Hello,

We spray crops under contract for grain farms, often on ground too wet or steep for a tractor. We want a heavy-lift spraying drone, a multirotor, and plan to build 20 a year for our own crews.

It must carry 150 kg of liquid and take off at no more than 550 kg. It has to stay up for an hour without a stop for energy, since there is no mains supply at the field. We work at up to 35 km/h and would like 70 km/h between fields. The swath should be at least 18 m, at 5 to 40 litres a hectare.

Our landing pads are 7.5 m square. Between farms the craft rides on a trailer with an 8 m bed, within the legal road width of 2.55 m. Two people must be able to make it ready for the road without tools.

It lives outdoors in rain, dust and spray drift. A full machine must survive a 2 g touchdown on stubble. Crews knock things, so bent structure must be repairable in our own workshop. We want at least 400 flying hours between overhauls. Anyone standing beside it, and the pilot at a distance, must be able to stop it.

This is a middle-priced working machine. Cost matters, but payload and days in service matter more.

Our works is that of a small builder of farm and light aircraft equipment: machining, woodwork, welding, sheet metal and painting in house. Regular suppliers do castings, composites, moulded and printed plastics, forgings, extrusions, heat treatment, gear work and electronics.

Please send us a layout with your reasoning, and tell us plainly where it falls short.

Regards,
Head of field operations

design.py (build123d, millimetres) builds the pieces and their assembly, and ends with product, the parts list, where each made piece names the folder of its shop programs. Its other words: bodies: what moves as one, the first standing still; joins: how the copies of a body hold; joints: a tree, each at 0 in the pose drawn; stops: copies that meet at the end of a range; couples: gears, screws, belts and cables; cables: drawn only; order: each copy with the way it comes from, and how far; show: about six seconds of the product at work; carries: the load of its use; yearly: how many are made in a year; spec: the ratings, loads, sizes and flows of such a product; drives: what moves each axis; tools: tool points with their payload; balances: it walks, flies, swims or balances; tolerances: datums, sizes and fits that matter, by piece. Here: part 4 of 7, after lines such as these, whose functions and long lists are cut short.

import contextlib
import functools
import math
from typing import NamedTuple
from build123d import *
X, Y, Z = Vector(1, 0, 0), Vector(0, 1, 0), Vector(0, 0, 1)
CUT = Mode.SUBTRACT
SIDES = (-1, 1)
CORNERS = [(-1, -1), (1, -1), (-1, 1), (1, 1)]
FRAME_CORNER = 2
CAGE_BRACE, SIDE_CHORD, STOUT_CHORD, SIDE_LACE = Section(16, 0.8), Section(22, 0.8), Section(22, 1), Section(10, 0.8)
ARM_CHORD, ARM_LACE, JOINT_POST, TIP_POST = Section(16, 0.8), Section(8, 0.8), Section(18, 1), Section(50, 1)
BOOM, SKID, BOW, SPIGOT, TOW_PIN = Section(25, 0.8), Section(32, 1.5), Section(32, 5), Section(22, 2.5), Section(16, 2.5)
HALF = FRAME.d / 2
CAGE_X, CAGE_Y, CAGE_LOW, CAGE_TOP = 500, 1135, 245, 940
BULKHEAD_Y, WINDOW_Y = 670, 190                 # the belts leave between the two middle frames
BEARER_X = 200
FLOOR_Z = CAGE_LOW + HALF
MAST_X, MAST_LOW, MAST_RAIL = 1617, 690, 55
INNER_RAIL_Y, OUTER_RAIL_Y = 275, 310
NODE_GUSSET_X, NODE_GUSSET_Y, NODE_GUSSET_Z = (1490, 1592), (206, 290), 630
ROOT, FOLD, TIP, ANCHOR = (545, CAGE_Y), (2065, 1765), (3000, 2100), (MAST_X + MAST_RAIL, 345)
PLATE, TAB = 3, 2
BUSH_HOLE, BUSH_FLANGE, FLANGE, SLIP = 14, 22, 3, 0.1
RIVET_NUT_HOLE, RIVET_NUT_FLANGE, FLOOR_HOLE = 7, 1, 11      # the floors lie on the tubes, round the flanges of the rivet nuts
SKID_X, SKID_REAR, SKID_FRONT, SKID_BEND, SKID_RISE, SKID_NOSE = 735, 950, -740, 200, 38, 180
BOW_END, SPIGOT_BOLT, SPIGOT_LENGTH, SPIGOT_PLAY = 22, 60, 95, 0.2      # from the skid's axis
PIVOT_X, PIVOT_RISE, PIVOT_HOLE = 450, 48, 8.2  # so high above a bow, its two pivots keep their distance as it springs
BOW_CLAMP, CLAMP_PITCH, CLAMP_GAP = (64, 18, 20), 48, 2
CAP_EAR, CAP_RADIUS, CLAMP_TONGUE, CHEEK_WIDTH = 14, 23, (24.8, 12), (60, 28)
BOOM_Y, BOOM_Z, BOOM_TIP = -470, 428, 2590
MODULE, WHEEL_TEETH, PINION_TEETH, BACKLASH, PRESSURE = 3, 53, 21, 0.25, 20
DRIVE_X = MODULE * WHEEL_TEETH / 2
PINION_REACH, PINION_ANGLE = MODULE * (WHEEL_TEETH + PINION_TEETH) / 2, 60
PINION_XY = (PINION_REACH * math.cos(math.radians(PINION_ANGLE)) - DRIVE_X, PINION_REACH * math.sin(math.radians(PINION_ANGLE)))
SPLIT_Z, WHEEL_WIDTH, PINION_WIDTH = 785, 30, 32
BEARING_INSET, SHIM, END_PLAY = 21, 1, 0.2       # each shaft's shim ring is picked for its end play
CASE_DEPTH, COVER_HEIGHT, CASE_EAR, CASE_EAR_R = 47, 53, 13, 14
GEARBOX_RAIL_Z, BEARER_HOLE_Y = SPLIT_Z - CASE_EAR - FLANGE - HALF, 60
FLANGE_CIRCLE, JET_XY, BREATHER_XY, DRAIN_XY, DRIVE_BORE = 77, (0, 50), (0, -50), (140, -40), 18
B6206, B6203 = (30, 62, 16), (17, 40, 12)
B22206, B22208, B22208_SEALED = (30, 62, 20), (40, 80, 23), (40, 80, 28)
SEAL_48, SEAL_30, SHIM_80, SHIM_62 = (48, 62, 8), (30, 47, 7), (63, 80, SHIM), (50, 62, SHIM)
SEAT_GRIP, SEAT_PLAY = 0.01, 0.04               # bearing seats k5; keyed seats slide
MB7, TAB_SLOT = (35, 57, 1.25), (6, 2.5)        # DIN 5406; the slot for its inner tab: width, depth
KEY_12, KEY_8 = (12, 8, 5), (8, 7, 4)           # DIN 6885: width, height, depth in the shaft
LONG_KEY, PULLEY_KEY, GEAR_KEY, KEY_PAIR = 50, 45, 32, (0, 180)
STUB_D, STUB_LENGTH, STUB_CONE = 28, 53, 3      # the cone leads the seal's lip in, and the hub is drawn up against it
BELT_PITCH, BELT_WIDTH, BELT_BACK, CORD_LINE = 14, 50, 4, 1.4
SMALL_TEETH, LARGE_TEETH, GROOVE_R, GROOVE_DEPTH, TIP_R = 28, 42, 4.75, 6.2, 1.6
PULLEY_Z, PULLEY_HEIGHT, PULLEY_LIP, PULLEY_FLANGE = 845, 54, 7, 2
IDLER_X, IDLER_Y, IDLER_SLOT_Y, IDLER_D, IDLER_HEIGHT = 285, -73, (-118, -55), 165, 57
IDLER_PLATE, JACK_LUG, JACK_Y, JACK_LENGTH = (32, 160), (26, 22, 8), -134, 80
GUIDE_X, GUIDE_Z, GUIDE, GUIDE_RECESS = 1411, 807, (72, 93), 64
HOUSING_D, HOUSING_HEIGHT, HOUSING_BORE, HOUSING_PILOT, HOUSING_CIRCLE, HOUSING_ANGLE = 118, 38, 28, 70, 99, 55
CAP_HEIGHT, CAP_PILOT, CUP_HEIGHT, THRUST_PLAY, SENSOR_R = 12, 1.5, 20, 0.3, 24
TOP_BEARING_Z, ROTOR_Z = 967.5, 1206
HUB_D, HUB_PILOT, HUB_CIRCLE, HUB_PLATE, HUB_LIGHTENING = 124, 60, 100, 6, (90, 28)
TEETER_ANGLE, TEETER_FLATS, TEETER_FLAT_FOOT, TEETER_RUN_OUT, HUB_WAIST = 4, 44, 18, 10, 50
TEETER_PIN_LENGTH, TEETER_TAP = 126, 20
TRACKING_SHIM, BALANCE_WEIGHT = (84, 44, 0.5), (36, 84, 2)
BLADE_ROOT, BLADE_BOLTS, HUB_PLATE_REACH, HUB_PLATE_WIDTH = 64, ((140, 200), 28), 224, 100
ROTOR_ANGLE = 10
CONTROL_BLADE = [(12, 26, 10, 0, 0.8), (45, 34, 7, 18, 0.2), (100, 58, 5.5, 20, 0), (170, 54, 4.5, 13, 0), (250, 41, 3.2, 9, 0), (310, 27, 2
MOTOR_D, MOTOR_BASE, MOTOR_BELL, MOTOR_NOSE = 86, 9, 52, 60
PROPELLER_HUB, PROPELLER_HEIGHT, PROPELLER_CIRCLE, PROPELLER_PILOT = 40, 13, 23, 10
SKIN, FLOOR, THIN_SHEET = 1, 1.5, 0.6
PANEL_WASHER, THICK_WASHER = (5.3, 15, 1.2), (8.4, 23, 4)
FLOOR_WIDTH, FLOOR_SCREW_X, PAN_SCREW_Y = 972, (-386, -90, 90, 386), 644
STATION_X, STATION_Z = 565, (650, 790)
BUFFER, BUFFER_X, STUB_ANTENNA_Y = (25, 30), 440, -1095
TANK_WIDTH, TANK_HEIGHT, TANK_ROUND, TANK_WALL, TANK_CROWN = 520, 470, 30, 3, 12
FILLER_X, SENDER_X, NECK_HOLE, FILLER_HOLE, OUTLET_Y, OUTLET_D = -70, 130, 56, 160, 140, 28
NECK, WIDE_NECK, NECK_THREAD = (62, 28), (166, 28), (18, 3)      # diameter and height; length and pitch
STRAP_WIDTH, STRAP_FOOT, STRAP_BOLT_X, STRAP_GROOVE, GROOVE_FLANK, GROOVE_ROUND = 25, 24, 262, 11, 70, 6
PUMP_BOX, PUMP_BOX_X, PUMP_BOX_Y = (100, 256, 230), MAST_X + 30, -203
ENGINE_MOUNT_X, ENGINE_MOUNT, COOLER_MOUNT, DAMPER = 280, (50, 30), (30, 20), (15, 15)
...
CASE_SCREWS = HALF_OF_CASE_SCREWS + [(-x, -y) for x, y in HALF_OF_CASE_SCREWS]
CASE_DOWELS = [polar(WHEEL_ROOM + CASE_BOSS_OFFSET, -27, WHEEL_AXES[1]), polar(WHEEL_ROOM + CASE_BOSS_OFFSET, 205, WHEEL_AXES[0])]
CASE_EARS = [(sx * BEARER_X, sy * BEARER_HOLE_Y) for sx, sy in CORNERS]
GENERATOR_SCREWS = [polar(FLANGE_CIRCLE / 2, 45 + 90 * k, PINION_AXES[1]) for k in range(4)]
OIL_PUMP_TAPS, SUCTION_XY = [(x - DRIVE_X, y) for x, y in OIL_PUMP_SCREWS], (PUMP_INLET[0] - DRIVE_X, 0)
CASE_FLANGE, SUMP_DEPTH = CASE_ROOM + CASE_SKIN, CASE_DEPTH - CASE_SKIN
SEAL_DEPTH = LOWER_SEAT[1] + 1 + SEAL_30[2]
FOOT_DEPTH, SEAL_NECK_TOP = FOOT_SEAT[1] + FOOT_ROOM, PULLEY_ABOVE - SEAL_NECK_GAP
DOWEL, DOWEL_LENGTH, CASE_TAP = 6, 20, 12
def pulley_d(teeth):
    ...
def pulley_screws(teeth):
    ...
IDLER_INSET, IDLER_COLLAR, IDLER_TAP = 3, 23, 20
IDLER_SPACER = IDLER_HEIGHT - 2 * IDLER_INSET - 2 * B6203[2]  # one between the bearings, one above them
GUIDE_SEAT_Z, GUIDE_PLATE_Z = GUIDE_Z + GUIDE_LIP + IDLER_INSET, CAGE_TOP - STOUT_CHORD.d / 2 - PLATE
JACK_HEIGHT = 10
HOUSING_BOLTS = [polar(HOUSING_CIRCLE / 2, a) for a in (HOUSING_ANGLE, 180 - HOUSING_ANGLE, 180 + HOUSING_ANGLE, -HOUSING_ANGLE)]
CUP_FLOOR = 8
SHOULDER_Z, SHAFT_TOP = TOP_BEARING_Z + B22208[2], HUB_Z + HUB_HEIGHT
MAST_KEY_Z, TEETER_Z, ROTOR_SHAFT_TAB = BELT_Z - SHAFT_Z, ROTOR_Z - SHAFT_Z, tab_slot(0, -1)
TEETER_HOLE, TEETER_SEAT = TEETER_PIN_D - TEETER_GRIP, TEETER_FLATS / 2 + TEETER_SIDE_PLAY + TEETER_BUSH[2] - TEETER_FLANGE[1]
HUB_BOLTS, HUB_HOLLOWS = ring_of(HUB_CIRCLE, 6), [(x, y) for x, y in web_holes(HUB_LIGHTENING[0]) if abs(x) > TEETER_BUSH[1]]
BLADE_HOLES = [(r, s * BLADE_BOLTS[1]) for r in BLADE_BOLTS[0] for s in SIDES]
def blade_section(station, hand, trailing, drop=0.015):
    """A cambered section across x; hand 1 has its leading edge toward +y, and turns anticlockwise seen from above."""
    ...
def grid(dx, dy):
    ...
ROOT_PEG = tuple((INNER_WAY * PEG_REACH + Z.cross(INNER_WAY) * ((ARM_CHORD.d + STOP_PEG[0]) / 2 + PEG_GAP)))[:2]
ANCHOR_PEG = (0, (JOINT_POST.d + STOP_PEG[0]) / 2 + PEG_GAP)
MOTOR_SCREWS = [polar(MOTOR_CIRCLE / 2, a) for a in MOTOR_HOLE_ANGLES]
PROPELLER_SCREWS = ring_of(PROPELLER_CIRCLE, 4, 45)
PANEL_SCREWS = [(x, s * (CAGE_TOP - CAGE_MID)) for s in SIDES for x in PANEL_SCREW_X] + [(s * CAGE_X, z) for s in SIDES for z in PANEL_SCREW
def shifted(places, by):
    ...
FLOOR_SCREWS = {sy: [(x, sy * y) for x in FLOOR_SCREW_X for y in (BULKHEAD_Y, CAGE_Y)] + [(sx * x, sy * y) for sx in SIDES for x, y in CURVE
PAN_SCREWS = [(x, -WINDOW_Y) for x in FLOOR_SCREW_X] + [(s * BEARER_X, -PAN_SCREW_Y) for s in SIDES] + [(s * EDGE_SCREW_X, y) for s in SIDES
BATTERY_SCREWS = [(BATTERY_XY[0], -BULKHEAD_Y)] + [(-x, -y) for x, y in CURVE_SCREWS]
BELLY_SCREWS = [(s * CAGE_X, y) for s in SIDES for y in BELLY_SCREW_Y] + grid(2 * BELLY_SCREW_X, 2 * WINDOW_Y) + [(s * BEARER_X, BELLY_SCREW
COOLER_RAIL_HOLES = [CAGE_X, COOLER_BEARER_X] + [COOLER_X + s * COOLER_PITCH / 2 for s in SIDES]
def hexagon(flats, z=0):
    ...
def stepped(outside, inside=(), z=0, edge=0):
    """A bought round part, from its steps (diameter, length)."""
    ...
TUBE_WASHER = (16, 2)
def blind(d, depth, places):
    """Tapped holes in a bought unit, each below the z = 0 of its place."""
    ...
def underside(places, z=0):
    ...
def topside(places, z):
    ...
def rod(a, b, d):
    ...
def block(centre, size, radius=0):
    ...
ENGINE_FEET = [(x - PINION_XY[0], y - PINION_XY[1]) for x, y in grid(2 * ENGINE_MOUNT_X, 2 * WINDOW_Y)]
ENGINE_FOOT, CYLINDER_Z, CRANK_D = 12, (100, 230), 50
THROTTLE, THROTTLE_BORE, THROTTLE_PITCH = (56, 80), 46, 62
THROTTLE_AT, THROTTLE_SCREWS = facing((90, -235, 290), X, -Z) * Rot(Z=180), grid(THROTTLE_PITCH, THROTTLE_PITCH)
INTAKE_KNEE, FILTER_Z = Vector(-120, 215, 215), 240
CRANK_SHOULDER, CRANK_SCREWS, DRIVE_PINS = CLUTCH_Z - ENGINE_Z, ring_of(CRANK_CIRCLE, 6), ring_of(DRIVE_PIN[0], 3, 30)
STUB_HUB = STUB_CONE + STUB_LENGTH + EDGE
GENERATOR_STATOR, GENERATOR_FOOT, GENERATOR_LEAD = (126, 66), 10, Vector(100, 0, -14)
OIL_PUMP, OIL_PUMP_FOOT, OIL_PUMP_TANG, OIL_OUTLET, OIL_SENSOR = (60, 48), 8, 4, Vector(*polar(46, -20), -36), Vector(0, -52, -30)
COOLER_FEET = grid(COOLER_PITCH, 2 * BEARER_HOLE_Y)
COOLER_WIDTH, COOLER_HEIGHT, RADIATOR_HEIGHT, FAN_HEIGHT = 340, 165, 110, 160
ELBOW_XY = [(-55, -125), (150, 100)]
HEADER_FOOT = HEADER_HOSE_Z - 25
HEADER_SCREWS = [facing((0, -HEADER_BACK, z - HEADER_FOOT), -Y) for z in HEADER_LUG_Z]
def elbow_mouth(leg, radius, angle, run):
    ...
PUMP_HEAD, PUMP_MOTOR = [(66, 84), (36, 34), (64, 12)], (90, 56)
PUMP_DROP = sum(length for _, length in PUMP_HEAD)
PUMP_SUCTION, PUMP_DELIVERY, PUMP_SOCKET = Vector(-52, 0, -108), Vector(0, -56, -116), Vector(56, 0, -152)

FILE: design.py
def make_dosing_pump():
    """The sealed motor under the pump's head."""
    with BuildPart() as part:
        add(stepped([(56, 8), (PUMP_MOTOR[0], PUMP_MOTOR[1] - 8)], z=-PUMP_DROP - PUMP_MOTOR[1], edge=3))
        add(rod((0, 0, PUMP_SOCKET.Z), PUMP_SOCKET, 14))
    return part.part


ATOMISER, ATOMISER_INLET = (80, 62), (25, 21, 40)


def make_atomiser():
    """Hangs from z = 0 by two M8 screws; hose and cable enter beside the foot plate."""
    with BuildPart() as part:
        add(stepped([(56, 12), (ATOMISER[0], ATOMISER[1] - 12)], [(12.1, 30), (0, ATOMISER[1] - 30)], -ATOMISER[1], 3))
        add([rod((s * ATOMISER_INLET[0], ATOMISER_INLET[1], -5), image(ATOMISER_INLET, s), 12) for s in SIDES])
        add(blind(8, 16, topside([(0, y) for y in foot_holes(0)], 0)), mode=CUT)
    return part.part


def make_atomiser_disc():
    with BuildPart() as part:
        revolve(half_section([(0, 29), (6, 29), (6, -3), (14, -3), (14, -16), (40, -6), (42, -8), (16, -26), (6, -34), (0, -34)]), Axis.Z)
        with Locations((0, 0, -6)):
            with PolarLocations(42, 12):
                Box(6, 3, 8, mode=CUT)
    return part.part


def make_motor_stator():
    """Base, bearing tube and 24 wound teeth."""
    with BuildPart() as part:
        add(stepped([(MOTOR_D - 4, MOTOR_BASE), (34, 7), (54, 26)], [(12.1, 42)], edge=0.8))
        with Locations((0, 0, 29)):
            with PolarLocations(31.6, 24):
                Box(12, 5.6, 26)
        add(blind(4, MOTOR_BASE, underside(MOTOR_SCREWS)), mode=CUT)
    return part.part


def make_motor_rotor():
    """Magnet bell with its vents, shaft and propeller seat."""
    with BuildPart() as part:
        add(stepped([(MOTOR_D, MOTOR_BELL - MOTOR_BASE - 1)], [(76.6, MOTOR_BELL - MOTOR_BASE - 7), (0, 6)], MOTOR_BASE + 1, 2))
        add(stepped([(12, 41.2), (18, 4), (PROPELLER_HUB - 4, MOTOR_NOSE - 46.2), (PROPELLER_PILOT - SEAT_PLAY, 6)], z=1))
        with Locations((0, 0, MOTOR_BELL)):
            with PolarLocations(29, 6):
                Cylinder(7, 14, mode=CUT)
        add(blind(4, 11, topside(PROPELLER_SCREWS, MOTOR_NOSE)), mode=CUT)
    return part.part


def control_propeller(hand):
    """Carbon, 670 across; its hub is flat on both faces, about z = 0."""
    blade = Solid.make_loft([blade_section(s, hand, 0.5).outer_wire() for s in CONTROL_BLADE])
    with BuildPart() as part:
        Cylinder(PROPELLER_HUB / 2, PROPELLER_HEIGHT)
        with PolarLocations(0, 2):
            add(blade)
        with BuildSketch():
            Circle(PROPELLER_PILOT / 2)
            with Locations(*PROPELLER_SCREWS):
                Circle(4.2 / 2)
        extrude(amount=PROPELLER_HEIGHT, both=True, mode=CUT)
    return part.part


def tangent(a, ra, b, rb):
    """The ends of a belt run from the wheel at a to that at b; a radius is positive where the belt goes round anticlockwise."""
    a, b = Vector(a), Vector(b)
    way = (b - a).normalized().rotate(Axis.Z, -math.degrees(math.asin((rb - ra) / (b - a).length)))
    right = way.cross(Z)
    return a + right * ra, b + right * rb


def belt_runs(back):
    """From the drive pulley to the idler, on to the mast, and home; so far out from the pulleys' tips."""
    wheels = [((DRIVE_X, 0), pulley_d(SMALL_TEETH) / 2 + back), ((IDLER_X, IDLER_Y), back - BELT_BACK - IDLER_D / 2), ((MAST_X, 0), pulley_d(LARGE_TEETH) / 2 + back)]
    return [tangent(*wheels[k], *wheels[(k + 1) % 3]) for k in range(3)]


GUIDE_XY = (-GUIDE_X, on_line(*belt_runs(BELT_BACK + GUIDE[0] / 2)[1], GUIDE_X).Y)


def belt_loop(back):
    runs = belt_runs(back)
    with BuildSketch() as sketch:
        with BuildLine():
            for (a, b), (c, _) in zip(runs, runs[1:] + runs[:1]):
                Line(a, b)
                TangentArc(b, c, tangent=b - a)
        make_face()
    return sketch.sketch


def make_belt():
    """As on the right side. Only its back is drawn, on the tips of the pulleys"""
    with BuildPart() as part:
        extrude(belt_loop(BELT_BACK), BELT_WIDTH / 2, both=True)
        extrude(belt_loop(0), BELT_WIDTH, both=True, mode=CUT)
    return part.part


def saddled(d, steps, edge):
    """A lamp or antenna on its saddle, which lies on a tube that runs along x."""
    with BuildPart() as part:
        with BuildSketch(Plane.YZ):
            with Locations((0, SADDLE / 2)):
                Circle((d + SADDLE) / 2)
            with Locations((0, d / 8)):
                Rectangle(2 * d, d, align=(Align.CENTER, Align.MIN), mode=Mode.INTERSECT)
            Circle(d / 2, mode=CUT)
        extrude(amount=TIE_PITCH / 2 + TIE_WIDTH, both=True)
        add(stepped(steps, z=d / 2 + 0.5, edge=edge))
    return part.part


def saddle_tie(d):
    with BuildPart() as part:
        extrude(Plane.YZ * Pos(0, SADDLE / 2) * annulus(d + SADDLE, d + SADDLE + 2 * TIE_THICK), TIE_WIDTH / 2, both=True)
        add(block((0, 0, d / 2 + SADDLE + 2.6), (TIE_WIDTH + 2, 6, 4)))
    return part.part


def make_beacon():
    with BuildPart() as part:
        add(saddled(SIDE_CHORD.d, [(20, 6), (50, 22)], 2))
        with Locations((0, 0, SIDE_CHORD.d / 2 + 28)):
            Sphere(21)
    return part.part


def make_position_lamp():
    with BuildPart() as part:
        add(saddled(TIP_POST.d, [(18, 4), (30, 14)], 1))
        with Locations((0, 0, TIP_POST.d / 2 + 18)):
            Sphere(13)
    return part.part


HARNESS_D = 12
HARNESS_DROP = ARM_CHORD.d / 2 + HARNESS_D / 2 + 2


def make_cable_tie():
    """Round a chord that runs along x, and the two motor cables under it."""
    with BuildPart() as part:
        with BuildSketch(Plane.YZ):
            with Locations((0, -HARNESS_DROP + 2)):
                RectangleRounded(2 * HARNESS_D + 5.4, HARNESS_D + 9.4, 4)
            Circle(ARM_CHORD.d / 2 + 1.2)
            Circle(ARM_CHORD.d / 2, mode=CUT)
            with Locations((0, -HARNESS_DROP + 2)):
                RectangleRounded(2 * HARNESS_D + 3, HARNESS_D + 7, 2.8, mode=CUT)
        extrude(amount=4, both=True)
    return part.part


def tank_neck(hole, neck):
    """Spin-welded into the tank, whose skin is z = 0."""
    return stepped([(hole, 10), (neck[0] + 14, 6), (neck[0], neck[1] - 6)], [(hole - 10, 10 + neck[1])], -10, 1)


def filler_cap(neck):
    """Its liner lies on the neck at z = 0."""
    return stepped([(neck[0] + 12, NECK_THREAD[0] + 12)], [(neck[0], NECK_THREAD[0]), (0, 12)], -NECK_THREAD[0], 1)


STRAINER_RIM = 2


def make_filler_strainer():
    """A mesh basket whose rim lies between the wide neck, at z = 0, and its lid."""
    return stepped([(FILLER_HOLE - 12, 110), (WIDE_NECK[0] - 4, STRAINER_RIM)], [(0, 1), (FILLER_HOLE - 14, 109 + STRAINER_RIM)], -110)


OUTLET_TAIL = Vector(30, 0, 58)


def make_tank_outlet():
    """Drain cock with a hose tail; z = 0 is the sump's skin, it points along +z, and its mouth is flush with the sump's floor."""
    with BuildPart() as part:
        add(stepped([(OUTLET_D, TANK_WALL), (48, 6), (34, 36), (42, 34), (20, 14)], [(OUTLET_D - 8, TANK_WALL + OUTLET_TAIL.Z), (0, 90 - OUTLET_TAIL.Z)], -TANK_WALL, 1))
        add(rod(OUTLET_TAIL - X * 15, OUTLET_TAIL, 19))
    return part.part


FUEL_PORTS = ((14, 42, 22), (-14, 42, 22), (-42, -8, 22))       # hose tail, socket and vent
SENDER_SOCKET = Vector(40, 0, 22)


def make_fuel_pump():
    """Hangs from a cap like the filler's, with its strainer 12 above the tank's floor."""
    reach = TANK_HEIGHT + NECK[1] - TANK_WALL - 12
    with BuildPart() as part:
        add(filler_cap(NECK))
        add(stepped([(38, 110), (20, reach - 110), (56, 32)], z=-reach, edge=0.8))
        add([rod((x, 0, z) if y > 0 else (0, y, z), (x, y, z), 14) for x, y, z in FUEL_PORTS])
    return part.part


def make_level_sender():
    """A float on a stem, which hangs from a cap."""
    reach = TANK_HEIGHT + NECK[1] - TANK_WALL - 6
    with BuildPart() as part:
        add(filler_cap(NECK))
        add(stepped([(12, 8), (36, 30), (12, reach - 38), (40, 32)], z=-reach, edge=0.8))
        add(rod((0, 0, SENDER_SOCKET.Z), SENDER_SOCKET, 12))
    return part.part


def make_drain_plug():
    with BuildPart() as part:
        add(stepped([(10, 12), (17, 3)], z=-12))
        extrude(hexagon(10, 3), 6)
    return part.part


def make_vent_plug():
    with BuildPart() as part:
        add(stepped([(12, 8), (15, 7)], z=-8))
        extrude(hexagon(17), 4)
    return part.part


def make_breather():
    with BuildPart() as part:
        add(stepped([(10, 8), (12, 18)], z=-8))
        extrude(hexagon(14), 6)
    return part.part


def make_speed_sensor():
    with BuildPart() as part:
        add(stepped([(8, CUP_FLOOR + 6.5), (10, 22)], z=-CUP_FLOOR - 6.5))
        extrude(hexagon(13), 5)
    return part.part


# ---------------------------------------------------------------- Where each copy lies, what holds it, and the order of assembly

AT, BODIES, JOINS, ORDER = {}, {"frame": []}, [], []
HEADS, SPINNERS, CONTROL_ROTORS, ARMS, PEGS, STOPS = [], [], [], {}, {}, []
FAR = 900


def place(piece, at, body="frame"):
    AT.setdefault(piece, []).append(at)
    copy = f"{piece}-{len(AT[piece])}"
    BODIES.setdefault(body, []).append(copy)
    return copy


@contextlib.contextmanager
def moving_with(body):
    """What is placed meanwhile, and has no body of its own, belongs to this one."""
    first = len(BODIES["frame"])
    yield
    BODIES.setdefault(body, []).extend(BODIES["frame"][first:])
    del BODIES["frame"][first:]


def put(steps, copies, way=None, travel=FAR, **how):
    step = {"put": list(copies), **how}
    if way is not None:
        step.update({"from": list(Vector(way).normalized()), "travel": travel})
    steps.append(step)


def join(how, copy, *others):
    JOINS.extend([copy, other, how] for other in others)


def fit(steps, piece, at, way=None, travel=FAR, body="frame", **how):
    """One copy that comes along a direction, or along its own z; press=, weld= and the like name what it is joined to."""
    copy = place(piece, at, body)
    for kind in [k for k in how if k not in ("path", "in_place")]:
        join(kind, copy, *how.pop(kind))
    put(steps, [copy], None if how else way or Plane(at).z_dir, travel, **how)
    return copy


def fasten(steps, piece, places, travel=30, body="frame", singly=False):
    """Screws, nuts or the like with parallel axes, each along its own z; singly where each is reached from its own side."""
    copies = [place(piece, at, body) for at in places]
    for lot in [[copy] for copy in copies] if singly else [copies]:
        put(steps, lot, Plane(places[0]).z_dir, travel)
    return copies


def group(steps, name, inner, way=None, travel=FAR, **how):
    steps.append({"group": name, "steps": inner})
    put(steps, ["@" + name], way, travel, **how)


def weld_tube(steps, name, sx=1, sy=1, way=Z, to=(), shift=(0, 0, 0), travel=FAR):
    """TIG, in a jig."""
    return fit(steps, name, Pos(*image(shift, sx, sy)) * TUBES[name].plane(sx, sy).location, image(way, sx, sy), travel, weld=to)

def weld_bushes(steps, tube, points, way):
    for copy in fasten(steps, "Threaded bush", [facing(Vector(p) + way * HALF, way) for p in points], 40):
        join("weld", copy, tube)


def weld_truss(steps, names, chord, sx, sy):
    """The diagonals go onto the low chord; the top chord is laid on them afterwards."""
    copies = [place(name, TUBES[name].plane(sx, sy).location) for name in names]
    put(steps, copies, Z, FAR)
    join("weld", chord, *copies)
    return copies


def weld_lug(steps, piece, xy, z, tail, way, to):
    """A lug on a face at z that looks along way."""
    return fit(steps, piece, facing((*xy, z), way, -tail), way, 60, weld=[to])


def weld_stop_lug(steps, piece, peg, xy, z, tail, way, ear, to):
    """A lug is turned over to bring its ear to the other side; its peg stands toward the post."""
    at = facing((*xy, z), way, -tail)
    if Plane(at).y_dir.dot(ear) < 0:
        at = at * Pos(0, 0, PLATE) * Rot(X=180)
    lug = fit(steps, piece, at, way, 60, weld=[to])
    return fit(steps, "Stop peg", facing((*tuple((at * Pos(*peg)).position)[:2], z + way.Z * PLATE), -way), way, 40, weld=[lug])


def weld_plugs(steps, piece, post, tube, sx, sy):
    return [fit(steps, piece, facing(image(end, sx, sy), way), travel=40, weld=[post]) for end, way in ((tube.a, -Z), (tube.b, Z))]


def close_ends(piece, tube, ends=SIDES):
    """Bungs in the start (-1) and the end (1) of a tube."""
    name, number = tube.split("-")
    at = AT[name][int(number) - 1]
    for end in ends:
        fit(ORDER, piece, at * facing((TUBES[name].length * (end > 0), 0, 0), X * end, Y), travel=20, press=[tube])


def bearing(steps, name, at, way, shaft, body, travel=60):
    """Pressed onto the shaft, if one is named; its outer ring slides into the housing."""
    inner, outer = place(f"{name} inner ring", at, body), place(f"{name} outer ring", at)
    put(steps, [inner, outer], way, travel)
    if shaft:
        join("press", inner, shaft)


def key(steps, name, size, at, d, z, body):
    return fit(steps, name, at * Pos(d / 2 - size[2], 0, z), Plane(at).x_dir, 30, body)


GUARD_AT = facing((-MAST_X, -WINDOW_Y - HALF - RIVET_NUT_FLANGE, GUARD_Z), -Y, X)
BUFFERS = grid(2 * BUFFER_X, 2 * CAGE_Y)


def weld_mast_posts(steps, sx, rail, outward):
    posts = [weld_tube(steps, "Mast post", sx, sy, X, [rail], (outward, 0, 0)) for sy in SIDES]
    for sy, post in zip(SIDES, posts):
        weld_tube(steps, "Mast knee", sx, sy, X, [rail, post], (outward, 0, 0))
    return posts


def build_centre_frame():
    """Cage, side trusses and mast frames are one weldment."""
    steps, low, top, post, cross, under_floor, guarded = [], {}, {}, {}, {}, {}, []
    stations = (-CAGE_Y, -BULKHEAD_Y, -WINDOW_Y, WINDOW_Y, BULKHEAD_Y, CAGE_Y)
    low[-1] = weld_tube(steps, "Low longeron", -1)
    for y, name in zip(stations, ("End floor tube", "Leg cross tube", "Pan cross tube", "Engine cross tube", "Leg cross tube", "End floor tube")):
        s = 1 if y > 0 else -1
        cross[y] = weld_tube(steps, name, s, s, to=[low[-1]])
    low[1] = weld_tube(steps, "Low longeron", to=cross.values())
    for sy in SIDES:
        for sx, face in CORNERS:
            fit(steps, "Bow cheek", facing((sx * PIVOT_X, sy * BULKHEAD_Y + face * HALF, PIVOT_Z), Y * face, -X * face), travel=40, weld=[cross[sy * BULKHEAD_Y]])
        weld_bushes(steps, cross[sy * WINDOW_Y], [(s * ENGINE_MOUNT_X, sy * WINDOW_Y, CAGE_LOW) for s in SIDES], Z)
    for sx, sy in CORNERS:
        bearer = weld_tube(steps, "Tank bearer", sx, sy, to=[cross[sy * BULKHEAD_Y], cross[sy * CAGE_Y]])
        brace = fit(steps, "Floor brace", facing((0, 0, CAGE_LOW), Z * sx * sy, X * sx), Z, weld=[bearer, cross[sy * CAGE_Y]])
        under_floor.update({(sx, sy * y): brace for _, y in CURVE_SCREWS})
    for sx in SIDES:
        bearer = under_floor[sx, -PAN_SCREW_Y] = weld_tube(steps, "Floor bearer", sx, -1, to=[cross[-WINDOW_Y], cross[-BULKHEAD_Y]])
        for y in OUTRIGGER_Y:
            under_floor[sx, y] = weld_tube(steps, "Outrigger", sx, to=[bearer, low[sx]], shift=(0, y, 0))
            weld_bushes(steps, under_floor[sx, y], [(sx * STRAP_BOLT_X, y, CAGE_LOW)], -Z)
    rail = {}
    for sx in SIDES:
        braces = []
        for sy in SIDES:
            for y in (WINDOW_Y, BULKHEAD_Y):
                post[sx, sy * y] = weld_tube(steps, "Cage post", sx, sy, to=[low[sx]], shift=(0, y - WINDOW_Y, 0))
            post[sx, sy * CAGE_Y] = weld_tube(steps, "Corner post", sx, sy, to=[low[sx]])
            rail[sx, sy] = weld_tube(steps, "Side rail", sx, sy, X, [post[sx, sy * WINDOW_Y], post[sx, sy * BULKHEAD_Y]])
            weld_bushes(steps, rail[sx, sy], [(sx * CAGE_X, sy * y, BOOM_Z) for y in foot_holes(-BOOM_Y)], X * sx)
            braces += [weld_tube(steps, "End bay brace", sx, sy, X, [low[sx]]), weld_tube(steps, "Mid bay brace", sx, sy, X, [rail[sx, sy]])]
        bearer = weld_tube(steps, "Short bearer", sx, 1, X, [post[sx, sy * WINDOW_Y] for sy in SIDES], (CAGE_X - BEARER_X, 0, COOLER_BEARER_Z - GEARBOX_RAIL_Z))
        weld_bushes(steps, bearer, [(sx * CAGE_X, s * BEARER_HOLE_Y, COOLER_BEARER_Z) for s in SIDES], Z)
        top[sx] = weld_tube(steps, "Longeron", sx, to=[post[sx, y] for y in stations] + braces)
    rails = [weld_tube(steps, "Cross tube", 1, sy, to=[post[sx, sy * WINDOW_Y] for sx in SIDES], shift=(0, 0, GEARBOX_RAIL_Z - CAGE_TOP), way=Y, travel=200) for sy in SIDES]
    for sx in SIDES:
        weld_bushes(steps, weld_tube(steps, "Short bearer", sx, to=rails), [(sx * BEARER_X, s * BEARER_HOLE_Y, GEARBOX_RAIL_Z) for s in SIDES], Z)
    roof, roof_rail = {}, {}
    for sy in SIDES:
        for y in (WINDOW_Y, BULKHEAD_Y):
            roof_rail[sy * y] = weld_tube(steps, "Cross tube", 1, sy, to=top.values(), shift=(0, y - WINDOW_Y, 0))
        roof[sy] = weld_tube(steps, "End top tube", sy, sy, to=top.values())
        weld_tube(steps, "Roof brace", 1, sy, to=top.values())
    for z in STATION_Z:
        fit(steps, "Lug", facing((STATION_X, HALF - CAGE_Y, z), Y, X), travel=40, weld=[post[1, -CAGE_Y]])
    for z in HEADER_LUG_Z:
        fit(steps, "Lug", facing((HEADER_XY[0], HALF - WINDOW_Y, z), Y, -X), travel=40, weld=[post[-1, -WINDOW_Y]])
    for _, z in TAIL_BOLTS:
        fit(steps, "Lug", facing((STATION_X, -WINDOW_Y - HALF, TAIL_Z[0] + z), -Y, X), travel=40, weld=[post[1, -WINDOW_Y]])
    for sx, end in CORNERS:
        face = IDLER_PLATE_Z[end]
        plate = fit(steps, "Idler plate", Pos(sx * IDLER_X, 0, face - PLATE * (end < 0)), -Z * end, 40, weld=[rails[0] if end < 0 else roof_rail[-WINDOW_Y]])
        fit(steps, "Jack lug", facing((sx * IDLER_X, JACK_Y, face), -Y, -X * end), -Z * end, 40, weld=[plate])
    plates, open_rails = {}, []
    for sx in SIDES:
        chords = {("Girder low chord", -1): weld_tube(steps, "Girder low chord", sx, -1, X, [low[sx]])}
        bearer = weld_tube(steps, "Cooler bearer", sx, sx, Y * sx, chords.values())
        weld_bushes(steps, bearer, [(sx * COOLER_BEARER_X, s * BEARER_HOLE_Y, COOLER_BEARER_Z) for s in SIDES], Z)
        chords["Girder low chord", 1] = weld_tube(steps, "Girder low chord", sx, 1, Y, [low[sx], bearer])
        for sy in SIDES:
            chords["Side low chord", sy] = weld_tube(steps, "Side low chord", sx, sy, X, [low[sx]])
            for truss, names in (("Girder", GIRDER_LACING), ("Side", SIDE_LACING)):
                laces = weld_truss(steps, names, chords[f"{truss} low chord", sy], sx, sy)
                chords[f"{truss} top chord", sy] = weld_tube(steps, f"{truss} top chord", sx, sy, Z, [top[sx], *laces])
        if sx < 0:
            fit(steps, "Guide plate", Pos(*GUIDE_XY, GUIDE_PLATE_Z), -Z, 40, weld=[chords["Girder top chord", -1]])
        inner_low = weld_tube(steps, "Mast low rail", sx, 1, X, [c for (n, _), c in chords.items() if "low" in n])
        weld_bushes(steps, inner_low, [(sx * INNER_RAIL_X, y, MAST_LOW) for y in foot_holes(BOOM_Y)], -Z)
        inner_posts = weld_mast_posts(steps, sx, inner_low, 0)
        guarded.append(inner_posts[0])
        inner_top = weld_tube(steps, "Mast top rail", sx, 1, X, inner_posts + [c for (n, _), c in chords.items() if "top" in n])
        plates[sx, -1] = fit(steps, "Thrust plate", Pos(sx * MAST_X, 0, MAST_UNDERSIDE) * Rot(Z=90 - 90 * sx), -Z, 200, weld=[inner_low])
        outer_low = weld_tube(steps, "Mast outer rail", sx, 1, X, [plates[sx, -1]], (0, 0, MAST_LOW - CAGE_TOP))
        posts = weld_mast_posts(steps, sx, outer_low, 2 * MAST_RAIL)
        guarded.append(posts[0])
        outer_top = weld_tube(steps, "Mast outer rail", sx, 1, X, posts)
        diagonals = [weld_tube(steps, "Mast diagonal", sx, sy, to=[plates[sx, -1]]) for sy in SIDES]
        plates[sx, 1] = fit(steps, "Mast plate", Pos(sx * MAST_X, 0, TOP_FACE - PLATE) * Rot(Z=90 - 90 * sx), weld=[inner_top, outer_top, *diagonals])
        open_rails += [inner_low, inner_top, outer_low, outer_top]
        for sy, *pair in zip(SIDES, inner_posts, posts):
            web = Vector(sx * MAST_X, sy * (OUTER_RAIL_Y - FRAME_CORNER), MAST_LOW + HALF)
            fit(steps, "Rail gusset", facing(web, -Y * sy, X * sy), Y * sy, 120, weld=[inner_low, outer_low, *pair])
            toe = Vector(sx * NODE_GUSSET_X[0], sy * sum(NODE_GUSSET_Y) / 2, NODE_GUSSET_Z)
            fit(steps, "Node gusset", facing(toe, Z, X * sx), -Z, 120, weld=[inner_low, chords["Side low chord", sy]])
            for z, way, to in ((CAGE_TOP + HALF, Z, outer_top), (MAST_LOW - HALF, -Z, outer_low)):
                PEGS["tip", sx, sy] = weld_stop_lug(steps, "Anchor lug", ANCHOR_PEG, (sx * ANCHOR[0], sy * ANCHOR[1]), z, -Y * sy, way, -X * sx, to)
    for sx, sy in CORNERS:
        root = (sx * ROOT[0], sy * ROOT[1])
        PEGS["root", sx, sy] = weld_stop_lug(steps, "Root lug", ROOT_PEG, root, CAGE_TOP + HALF, -X * sx, Z, Y * sy, roof[sy])
        weld_lug(steps, "Hinge lug", root, CAGE_LOW - HALF, -X * sx, -Z, cross[sy * CAGE_Y])
    ORDER.extend(steps)
    for tube in open_rails:
        close_ends("Square bung", tube)
    for sy in SIDES:
        nuts = fasten(ORDER, "Rivet nut", [facing((x, sy * (CAGE_Y + HALF), CAGE_MID + z), Y * sy) for x, z in PANEL_SCREWS])
        for nut, (x, z) in zip(nuts, PANEL_SCREWS):
            join("crimp", nut, post[math.copysign(1, x), sy * CAGE_Y] if abs(x) == CAGE_X else roof[sy] if z > 0 else cross[sy * CAGE_Y])
    places = PAN_SCREWS + FLOOR_SCREWS[-1] + FLOOR_SCREWS[1]
    for nut, (x, y) in zip(fasten(ORDER, "Rivet nut", topside(places, FLOOR_Z)), places):
        join("crimp", nut, cross.get(y) or under_floor[math.copysign(1, x), y])
    for nut, (x, y) in zip(fasten(ORDER, "Rivet nut", underside(BELLY_SCREWS, CAGE_LOW - HALF)), BELLY_SCREWS):
        side = math.copysign(1, x)
        join("crimp", nut, low[side] if abs(x) == CAGE_X else cross.get(y) or under_floor[side, -PAN_SCREW_Y])
    for nut, (_, y) in zip(fasten(ORDER, "Rivet nut", underside(BUFFERS, CAGE_LOW - HALF)), BUFFERS):
        join("crimp", nut, cross[y])
    fasten(ORDER, "Buffer", underside(BUFFERS, CAGE_LOW - HALF - RIVET_NUT_FLANGE))
    for nut, tube in zip(fasten(ORDER, "Rivet nut", [GUARD_AT * Pos(s * MAST_RAIL, 0, -RIVET_NUT_FLANGE) for s in (1, -1)]), guarded):
        join("crimp", nut, tube)


def build_undercarriage():
    steps, skids = [], []
    for sx in SIDES:
        inner = []
        skids.append(fit(inner, "Skid", Pos(sx * SKID_X, 0, SKID_Z)))
        pin = weld_tube(inner, "Tow pin", sx, to=skids[-1:])
        fit(inner, "Tow head", Pos(*image(TUBES["Tow pin"].b, sx)), travel=40, weld=[pin])
        for sy in SIDES:
            weld_tube(inner, "Skid spigot", sx, sy, BOW_WAY, skids[-1:], travel=100)
        group(steps, f"{SIDE_NAME[sx]} skid", inner, -image(BOW_WAY, sx), 200)
        if sx < 0:
            bows = {sy: fit(steps, "Bow", Pos(0, sy * BULKHEAD_Y, SKID_Z), image(BOW_WAY, sx), 200) for sy in SIDES}
    for sx, sy in CORNERS:
        bolt = image(SKID_NODE + BOW_WAY * SPIGOT_BOLT, sx, sy)
        seats = [facing(bolt + Y * s * (BOW.d / 2 + TUBE_WASHER[1]), Y * s, image(BOW_WAY, sx)) for s in (sy, -sy)]
        for seat in seats:
            fit(steps, "Tube washer", seat, travel=20)
        fit(steps, "Spigot bolt", seats[0], travel=60)
        fit(steps, "Nut M6", seats[1], travel=20)
        lean = image(PIVOT_LEAN, sx)
        at = facing(Vector(sx * PIVOT_X, sy * BULKHEAD_Y, PIVOT_Z) - lean * PIVOT_RISE, Y.cross(lean), Y) * Pos(0, 0, -BOW_CLAMP[2] / 2)
        fit(steps, "Bow saddle", at, lean, 60, clamp=[bows[sy]])
        fit(steps, "Saddle cap", at, -lean, 60, clamp=[bows[sy]])
        fasten(steps, "Saddle screw, thread lock", [at * facing((x, -CLAMP_GAP / 2 - CAP_EAR, z), -Y) for x, z in CLAMP_SCREWS], 40)
    group(ORDER, "undercarriage", steps, -Z, 400)
    for sy in SIDES:
        for piece, face in (("Bow pivot", 1), ("Nut M8", -1)):
            fasten(ORDER, piece, [facing((sx * PIVOT_X, sy * (BULKHEAD_Y + face * (HALF + PLATE)), PIVOT_Z), Y * sy * face) for sx in SIDES], 60)
    nose = polar(SKID_NOSE, 180 - SKID_RISE, SKID_KNEE)
    for sx, skid in zip(SIDES, skids):
        for (y, z), way in (((SKID_REAR, 0), Y), (nose, Y.rotate(Axis.X, 180 - SKID_RISE))):
            fit(ORDER, "Skid bung", facing((sx * SKID_X, y, SKID_Z + z), way), travel=20, press=[skid])


def screw_down(places, z=FLOOR_Z + FLOOR, travel=30):
    fasten(ORDER, "Panel washer", topside(places, z), travel)
    fasten(ORDER, "Panel screw, thread lock", topside(places, z + PANEL_WASHER[2]), travel)


def build_floors():
    fit(ORDER, "Belly pan", Pos(0, 0, FLOOR_Z), path=[[0, 0, 10], [0, -1100, 0]])
    screw_down(PAN_SCREWS)
    for sy, name in zip(SIDES, ("Front floor", "Rear floor")):
        fit(ORDER, name, Pos(0, 0, FLOOR_Z), path=[[0, 0, 10], [0, sy * FAR, 0]])
        screw_down([xy for xy in FLOOR_SCREWS[sy] if xy not in BATTERY_SCREWS])


def mesh_turn(line):
    """How far a pinion is turned so that it meshes with a wheel that has a tooth on +x, and lies at this angle from it."""
    wheel, pinion = 360 / WHEEL_TEETH, 360 / PINION_TEETH
    return (line + 180 - (round(line / wheel) - line / wheel) * pinion + pinion / 2) % pinion


PINION_TURNS = [mesh_turn(PINION_ANGLE), mesh_turn(PINION_ANGLE + 180)]
SIDE_NAME, END_NAME = {-1: "left", 1: "right"}, {-1: "front", 1: "rear"}


def build_engine():
    fasten(ORDER, "Engine mount", topside(grid(2 * ENGINE_MOUNT_X, 2 * WINDOW_Y), FLOOR_Z + FLANGE), 40)
    at = Pos(*PINION_XY, ENGINE_Z)
    crank = at * Rot(Z=PINION_TURNS[0])
    steps = []
    engine = place("Engine", at)
    put(steps, [engine, place("Crankshaft", crank, "engine")], Z)
    throttle = at * THROTTLE_AT
    put(steps, [place("Throttle body", throttle), place("Butterfly", throttle * Pos(0, 0, THROTTLE[1] / 2), "throttle")], X, 400)
    fasten(steps, "Engine screw, thread lock", [throttle * p for p in topside(THROTTLE_SCREWS, 6)], 90)
    fit(steps, "Air filter", at * Pos(INTAKE_KNEE.X, INTAKE_KNEE.Y, FILTER_Z), travel=100, clamp=[engine])
    group(ORDER, "engine", steps, path=[[0, 0, 40], [0, 1600, 0]])
    fasten(ORDER, "Thick washer", [at * p for p in topside(ENGINE_FEET, ENGINE_FOOT)], singly=True)
    fasten(ORDER, "Mount screw, thread lock", [at * p for p in topside(ENGINE_FEET, ENGINE_FOOT + THICK_WASHER[2])], singly=True)
    clutch = crank * Pos(0, 0, CRANK_SHOULDER)
    fit(ORDER, "Clutch", clutch, path=[[0, 0, 10], [0, -40, 0], [0, 0, 400]], body="engine")
    fasten(ORDER, "Crank screw, thread lock", [clutch * p for p in topside(CRANK_SCREWS, CLUTCH_FLOOR)], 80, "engine")


def build_exhaust():
    steps, (high, low) = [], TAIL_Z
    pipe = fit(steps, "Tail pipe", Pos(TAIL_X, 0, 0))
    ear = facing((TAIL_X, -WINDOW_Y - HALF - TAB, high), -Y, X)
    fit(steps, "Tail pipe ear", ear, -X, 60, weld=[pipe])
    fit(steps, "Spark arrester", facing((TAIL_X, TAIL_Y[1], low), -Z), travel=40, weld=[pipe])
    group(ORDER, "tail pipe", steps, path=[[0, -480, 0], [0, 0, FAR]])
    fasten(ORDER, "Ear screw", [ear * p for p in topside(TAIL_BOLTS, TAB)], 25)
    fasten(ORDER, "All-metal nut", [ear * p for p in underside(TAIL_BOLTS, -TAB)], 20)
    flexible = fit(ORDER, "Flexible pipe", Pos(0, 0, high), path=[[0, FLEX_SOCKET + 2, 0], [700, 0, 0], [0, 0, FAR]], clamp=[pipe])
    for s in SIDES:
        fit(ORDER, "Exhaust clamp", facing((*EXHAUST_XY, high), X, -Y * s), Z * -s, 60, clamp=["Engine-1", flexible])


def build_pulley(steps, name, teeth, at, body):
    """A pulley with its flanges screwed on."""
    inner = []
    pulley = fit(inner, name, at, body=body)
    for face in (at * Pos(0, 0, PULLEY_HEIGHT), at * Rot(X=180)):
        fit(inner, name + " flange", face, travel=40, body=body)
        fasten(inner, "Flange screw, thread lock", [face * p for p in topside(pulley_screws(teeth), PULLEY_FLANGE)], body=body)
    steps.append({"group": pulley.lower(), "steps": inner})
    return ["@" + pulley.lower()]


def lock(steps, seat, body):
    fit(steps, "Tab washer", seat, travel=30, body=body)
    fit(steps, "Lock nut", seat * Pos(0, 0, MB7[2]), travel=30, body=body)


def clamp_on_stub(steps, shoulder, body):
    washer = shoulder * facing((0, 0, -STUB_HUB), -Z)
    fit(steps, "End washer", washer, travel=60, body=body)
    fasten(steps, "Frame screw, thread lock", [washer * Pos(0, 0, END_WASHER)], 60, body)

def build_gearbox():
    steps, split, shafts = [], Pos(0, 0, SPLIT_Z), {}
    case = fit(steps, "Gearbox case", split)
    for dowel in fasten(steps, "Dowel", [split * p for p in topside(CASE_DOWELS, -DOWEL_LENGTH / 2)]):
        join("press", dowel, case)
    for seal in fasten(steps, "Pinion seal", topside(PINION_AXES, SPLIT_Z - SEAL_DEPTH), 60):       # lip toward the oil
        join("press", seal, case)
    lower, upper = Pos(0, 0, -BEARING_INSET - B6206[2]), Pos(0, 0, BEARING_INSET)
    pinions = [(Pos(*xy, SPLIT_Z) * Rot(Z=turn), body) for xy, turn, body in zip(PINION_AXES, PINION_TURNS, ("engine", "generator"))]
    for at, body in pinions:
        inner = []
        shafts[body] = fit(inner, "Pinion shaft", at, body=body)
        bearing(inner, "Bearing 6206", at * lower, -Z, shafts[body], body, 100)
        group(steps, body + " pinion", inner, Z, 200)
    for xy, sx in zip(WHEEL_AXES, SIDES):
        at, body, inner = Pos(*xy, SPLIT_Z), f"{SIDE_NAME[sx]} drive shaft", []
        shaft = shafts[sx] = fit(inner, "Drive shaft", at, body=body)
        for turn in KEY_PAIR:
            key(inner, "Gear key", KEY_12, at * Rot(Z=turn), B22208[0], GEAR_KEY_Z, body)
        fit(inner, "Gear wheel", at, travel=200, body=body)
        bearing(inner, "Sealed 22208", at * upper, Z, shaft, body, 200)
        bearing(inner, "Bearing 22206", at * Pos(0, 0, DRIVE_SHAFT_FOOT), -Z, shaft, body)
        fit(inner, "Seal sleeve", at * Pos(0, 0, SLEEVE_Z), travel=150, body=body)
        group(steps, body, inner, Z, 200)
        fit(steps, "Wheel shim", at * Pos(0, 0, SLEEVE_Z), travel=150)
    for at, body in pinions:        # their upper bearings overhang the wheels
        bearing(steps, "Sealed 6206", at * upper, Z, shafts[body], body)
        fit(steps, "Pinion shim", at * upper * Pos(0, 0, B6206[2]), travel=30)
        for side in KEY_PAIR:
            key(steps, "Stub key", KEY_8, at * Rot(Z=side), STUB_D, PINION_KEY_Z, body)
    cover = fit(steps, "Gearbox cover", split, travel=200)
    fasten(steps, "Case screw, thread lock", [split * p for p in topside(CASE_SCREWS, CASE_FLANGE)], 50)
    fit(steps, "Breather", Pos(*BREATHER_XY, SPLIT_Z + CASE_FLANGE), travel=60)
    fit(steps, "Oil jet", Pos(*JET_XY, SPLIT_Z + CASE_FLANGE), travel=80)
    fit(steps, "Drain plug", facing((*DRAIN_XY, SPLIT_Z - CASE_DEPTH), -Z), travel=40)
    pump = Pos(*WHEEL_AXES[0], SPLIT_Z - CASE_DEPTH)
    put(steps, [place("Oil pump", pump), place("Oil pump rotor", pump, "left drive shaft")], -Z, 80)
    fasten(steps, "Engine screw, thread lock", underside(OIL_PUMP_TAPS, SPLIT_Z - CASE_DEPTH - OIL_PUMP_FOOT), 60)
    for xy, sx in zip(WHEEL_AXES, SIDES):
        at, body = Pos(*xy, SPLIT_Z), f"{SIDE_NAME[sx]} drive shaft"
        fit(steps, "Shaft seal", facing((*xy, SPLIT_Z + SEAL_NECK_TOP), -Z), Z, 120, press=[cover])
        key(steps, "Pulley key", KEY_12, at, B22208[0], PULLEY_KEY_Z, body)
        put(steps, build_pulley(steps, "Drive pulley", SMALL_TEETH, at * Pos(0, 0, PULLEY_ABOVE), body), Z, 120)
        lock(steps, at * Pos(0, 0, PULLEY_ABOVE + PULLEY_HEIGHT), body)
        fit(steps, "Drive shaft bung", at * Pos(0, 0, DRIVE_SHAFT_TOP), travel=30, body=body, press=[shafts[sx]])
    shoulders = [Pos(*xy, SPLIT_Z + PINION_SHOULDER) * Rot(Z=turn) for xy, turn in zip(PINION_AXES, PINION_TURNS)]
    put(steps, [place("Generator stator", Pos(*PINION_AXES[1], SPLIT_Z - CASE_DEPTH)), place("Generator rotor", shoulders[1], "generator")], -Z, 100)
    fasten(steps, "Generator screw, thread lock", underside(GENERATOR_SCREWS, SPLIT_Z - CASE_DEPTH - GENERATOR_FOOT), 90)
    clamp_on_stub(steps, shoulders[1], "generator")
    fit(steps, "Coupling", shoulders[0], -Z, 100, "engine")
    clamp_on_stub(steps, shoulders[0], "engine")
    group(ORDER, "gearbox", steps, Z, 400)
    fasten(ORDER, "Mount screw, thread lock", topside(CASE_EARS, SPLIT_Z))


def build_cooler(sx):
    mount = COOLER_BEARER_Z + HALF + FLANGE
    rail = mount + COOLER_MOUNT[1]
    seats = [(sx * x, sy * BEARER_HOLE_Y) for x in COOLER_RAIL_HOLES[:2] for sy in SIDES]
    fasten(ORDER, "Cooler mount", topside(seats, mount), 40)
    fasten(ORDER, "Cooler rail", [Pos(0, sy * BEARER_HOLE_Y, rail) * Rot(Z=90 - 90 * sx) for sy in SIDES], 200)
    fasten(ORDER, "Joint screw, thread lock", topside(seats, rail + COOLER_RAIL[1]))
    at = Pos(sx * COOLER_X, 0, rail + COOLER_RAIL[1])
    cooler = fit(ORDER, "Radiator", at * Rot(Z=180), Z) if sx < 0 else fit(ORDER, "Charge cooler", at)
    fasten(ORDER, "Frame screw, thread lock", underside(shifted(COOLER_FEET, (sx * COOLER_X, 0)), rail), 25)
    for name, clip, xy in zip(("Tall hose elbow", "Low hose elbow"), ("Wide hose clip", "Hose clip"), ELBOW_XY) if sx > 0 else ():
        steps, seat = [], at * Pos(*xy, COOLER_FOOT + COOLER_HEIGHT)
        hose = fit(steps, name, seat)
        fit(steps, clip, seat * Pos(0, 0, 8), -Z, 30, clamp=[hose])
        if name == "Tall hose elbow":
            mouth = seat * elbow_mouth(*TALL_ELBOW[2:])
            fit(steps, clip, mouth * Pos(0, 0, -20), travel=30, clamp=[hose])
            fit(steps, "Charge duct", mouth, travel=40, press=[hose])
        group(ORDER, name.lower(), steps, Z)
        join("press", hose, cooler)
    if sx < 0:
        header = Pos(*HEADER_XY, HEADER_FOOT)
        fit(ORDER, "Header tank", header, travel=400)
        fasten(ORDER, "Joint screw, thread lock", [header * p * Pos(0, 0, TAB) for p in HEADER_SCREWS], 20)


def build_roller(piece, at, seat, body):
    """A roller with two bearings, the lower one so far above its foot, and a spacer between them."""
    steps = []
    roller = fit(steps, piece, at, body=body)
    for z, way in ((seat, -Z), (seat + B6203[2] + IDLER_SPACER, Z)):
        rings = [place("Bearing 6203 inner ring", at * Pos(0, 0, z)), place("Bearing 6203 outer ring", at * Pos(0, 0, z), body)]
        put(steps, rings, way, 40)
        join("press", rings[1], roller)
        if way.Z < 0:
            fit(steps, "Idler spacer", at * Pos(0, 0, z + B6203[2]), travel=70)
    return steps


def build_guide():
    steps, axis = [], lambda z: Pos(*GUIDE_XY, z)
    fit(steps, "Guide axle", axis(GUIDE_SEAT_Z + 1))
    group(steps, "guide roller", build_roller("Guide roller", axis(GUIDE_Z), GUIDE_SEAT_Z - GUIDE_Z, "guide roller"), -Z, 120)
    for lot, washer in ((steps, axis(GUIDE_SEAT_Z) * Rot(X=180)), (ORDER, axis(GUIDE_PLATE_Z + PLATE))):
        if lot is ORDER:
            group(ORDER, "guide roller on its axle", steps, path=[[0, 0, -10], [0, 110, 0], [0, 0, 400]])
        fit(lot, "Thick washer", washer, travel=30)
        fit(lot, "Frame screw, thread lock", washer * Pos(0, 0, THICK_WASHER[2]), travel=60)


def build_idler(sx):
    """On the slack run: two jack bolts set its axle along the slots, and a screw in each end then clamps it."""
    steps, idler = [], f"{SIDE_NAME[sx]} idler"
    axis = lambda z: Pos(sx * IDLER_X, IDLER_Y, z)
    fit(steps, "Idler axle", axis(IDLER_PLATE_Z[-1]))
    group(steps, idler, build_roller("Idler roller", axis(IDLER_Z), IDLER_INSET, idler), Z, 120)
    fit(steps, "Idler spacer", axis(IDLER_PLATE_Z[1] - IDLER_SPACER), travel=60)
    group(ORDER, idler + " on its axle", steps, path=[[0, 140, 0], [0, 0, 400]])
    for end, face in IDLER_PLATE_Z.items():
        washer = facing((sx * IDLER_X, IDLER_Y, face + end * PLATE), Z * end)
        fit(ORDER, "Thick washer", washer, travel=30)
        fit(ORDER, "Frame screw, thread lock", washer * Pos(0, 0, THICK_WASHER[2]), travel=60)
        steps, jack = [], facing((sx * IDLER_X, IDLER_Y - IDLER_COLLAR / 2, face - end * JACK_HEIGHT), -Y, X)
        fit(steps, "Jack bolt", jack * Pos(0, 0, JACK_LENGTH))
        fit(steps, "Jack nut", jack * Pos(0, 0, IDLER_Y - IDLER_COLLAR / 2 - JACK_Y + JACK_LUG[2]), Y, JACK_LENGTH)
        group(ORDER, f"{idler} {'upper' if end > 0 else 'lower'} jack", steps, -Y, JACK_LENGTH)


def build_rotor_head(sx, at, shaft):
    steps, under, over, body = [], HUB_PLATE, HUB_HEIGHT - HUB_PLATE, f"{SIDE_NAME[sx]} rotor head"
    pivot = at * facing((0, 0, HUB_HEIGHT / 2), Y, X)
    blades = [at * Rot(Z=turn) for turn in (0, 180)]
    shims = lambda z: fasten(steps, "Tracking shim", [blade * Pos(sum(BLADE_BOLTS[0]) / 2, s * BLADE_BOLTS[1], z) for blade in blades for s in SIDES], 100, body)
    fit(steps, "Hub plate", at, body=body)
    hub = fit(steps, "Rotor hub", at, travel=120, body=body)
    for s in SIDES:
        fit(steps, "Teeter bush", pivot * facing((0, 0, s * TEETER_SEAT), Z * s), travel=50, body=body, press=[hub])
    shims(under)
    for blade in blades:
        inner, middle = [], blade * Pos(0, 0, HUB_HEIGHT / 2)
        wood = fit(inner, f"{SIDE_NAME[sx].title()} lift blade", middle, body=body)
        fit(inner, f"{SIDE_NAME[sx].title()} edge tape", middle, Plane(middle).y_dir * sx + Z * 0.14, 60, body, glue=[wood])
        group(steps, wood.lower(), inner, Z, 150)
    shims(over - TRACKING_SHIM[2])
    fit(steps, "Hub plate", at * Pos(0, 0, over), travel=60, body=body)
    fasten(steps, "Balance weight", [blade * Pos(BLADE_BOLTS[0][1], 0, HUB_HEIGHT) for blade in blades], 30, body)
    inner, outer = [[(s * r, y) for s in SIDES for r, y in BLADE_HOLES if r == radius] for radius in BLADE_BOLTS[0]]
    for bolt, places, z in (("Hub bolt", HUB_BOLTS + inner, HUB_HEIGHT), ("Weight bolt", outer, HUB_HEIGHT + BALANCE_WEIGHT[2])):
        fasten(steps, bolt, [at * p for p in underside(places)], 110, body)
        fasten(steps, "Nut M10", [at * p for p in topside(places, z)], 30, body)
    HEADS.append((body, f"{SIDE_NAME[sx]} lift rotor", steps, pivot, shaft))
    STOPS.extend({"joint": body, "at": s * TEETER_ANGLE, "between": [hub, shaft]} for s in SIDES)


def hang_rotor_head(head, rotor, steps, pivot, shaft):
    group(ORDER, head, steps, Z, 200)
    fit(ORDER, "Teeter pin", pivot, travel=TEETER_PIN_LENGTH + 20, body=rotor, press=[shaft])
    for s in SIDES:
        end = pivot * facing((0, 0, s * TEETER_PIN_LENGTH / 2), Z * s)
        fit(ORDER, "End washer", end, travel=30, body=rotor)
        fasten(ORDER, "Frame screw, thread lock", [end * Pos(0, 0, END_WASHER)], 30, rotor)


def build_mast(sx):
    body, x = f"{SIDE_NAME[sx]} lift rotor", sx * MAST_X
    turned = Pos(x, 0, 0) * Rot(Z=-90 + sx * ROTOR_ANGLE)
    height = lambda z: turned * Pos(0, 0, z)
    below, above = facing((x, 0, MAST_UNDERSIDE), -Z, X), Pos(x, 0, TOP_FACE)
    lower, upper = [], []
    for steps, at in ((lower, below), (upper, above)):
        housing = fit(steps, "Mast housing", at)
        fit(steps, "Shaft seal", at * facing((0, 0, SEAL_48[2] + 1 - PLATE), -Z), travel=40, press=[housing])
    bearing(lower, "Bearing 22208", height(THRUST_BEARING_Z), -Z, None, body)
    group(ORDER, f"{body} thrust bearing", lower, -Z, 300)
    fit(ORDER, "Lower spacer", height(THRUST_BEARING_Z + B22208[2]), travel=400, body=body)
    put(ORDER, build_pulley(ORDER, "Mast pulley", LARGE_TEETH, height(PULLEY_Z), body), path=[[0, 0, 6], [sx * 400, 0, 0]])
    build_idler(sx)
    if sx < 0:
        build_guide()
    fit(ORDER, "Belt", Pos(0, 0, BELT_Z) * Rot(Y=90 - 90 * sx), in_place="wound")      # endless: laid round both pulleys before the rotor shaft goes in
    group(ORDER, f"{body} upper housing", upper, Z, 100)
    steps = []
    shaft = fit(steps, "Rotor shaft", height(SHAFT_Z), body=body)
    bearing(steps, "Bearing 22208", height(TOP_BEARING_Z), -Z, shaft, body, 420)
    fit(steps, "Upper spacer", height(PULLEY_Z + PULLEY_HEIGHT), -Z, 400, body)
    key(steps, "Long key", KEY_12, height(SHAFT_Z), B22208[0], MAST_KEY_Z, body)
    group(ORDER, f"{body} shaft", steps, Z, 500)
    fit(ORDER, "Rotor shaft bung", height(SHAFT_TOP), travel=30, body=body, press=[shaft])
    lock(ORDER, height(THRUST_BEARING_Z) * Rot(X=180), body)
    fit(ORDER, "Thrust cap", below * Pos(0, 0, HOUSING_HEIGHT), travel=60)
    fit(ORDER, "Speed sensor", below * Pos(SENSOR_R, 0, HOUSING_HEIGHT + CUP_HEIGHT), travel=40)
    cap = fit(ORDER, "Seal cap", above * Pos(0, 0, HOUSING_HEIGHT), travel=300)
    fit(ORDER, "Shaft seal", above * Pos(0, 0, HOUSING_HEIGHT + 3), travel=300, press=[cap])
    fit(ORDER, "Slinger", height(TOP_FACE + HOUSING_HEIGHT + CAP_HEIGHT + 1), travel=300, body=body, press=[shaft])
    for at, travel in ((below, 60), (above, 28)):
        fasten(ORDER, "Housing bolt", [at * p for p in topside(HOUSING_BOLTS, HOUSING_HEIGHT + CAP_HEIGHT)], 100)
        fasten(ORDER, "Nut M8", [at * p for p in underside(HOUSING_BOLTS, -PLATE)], travel, singly=True)
    build_rotor_head(sx, height(HUB_Z), shaft)


def pump_box_at(sx):
    return facing((sx * (PUMP_BOX_X + PUMP_BOX[0] / 2), PUMP_BOX_Y, MAST_UNDERSIDE - PUMP_BOX[2] / 2), -X * sx, Z * sx)
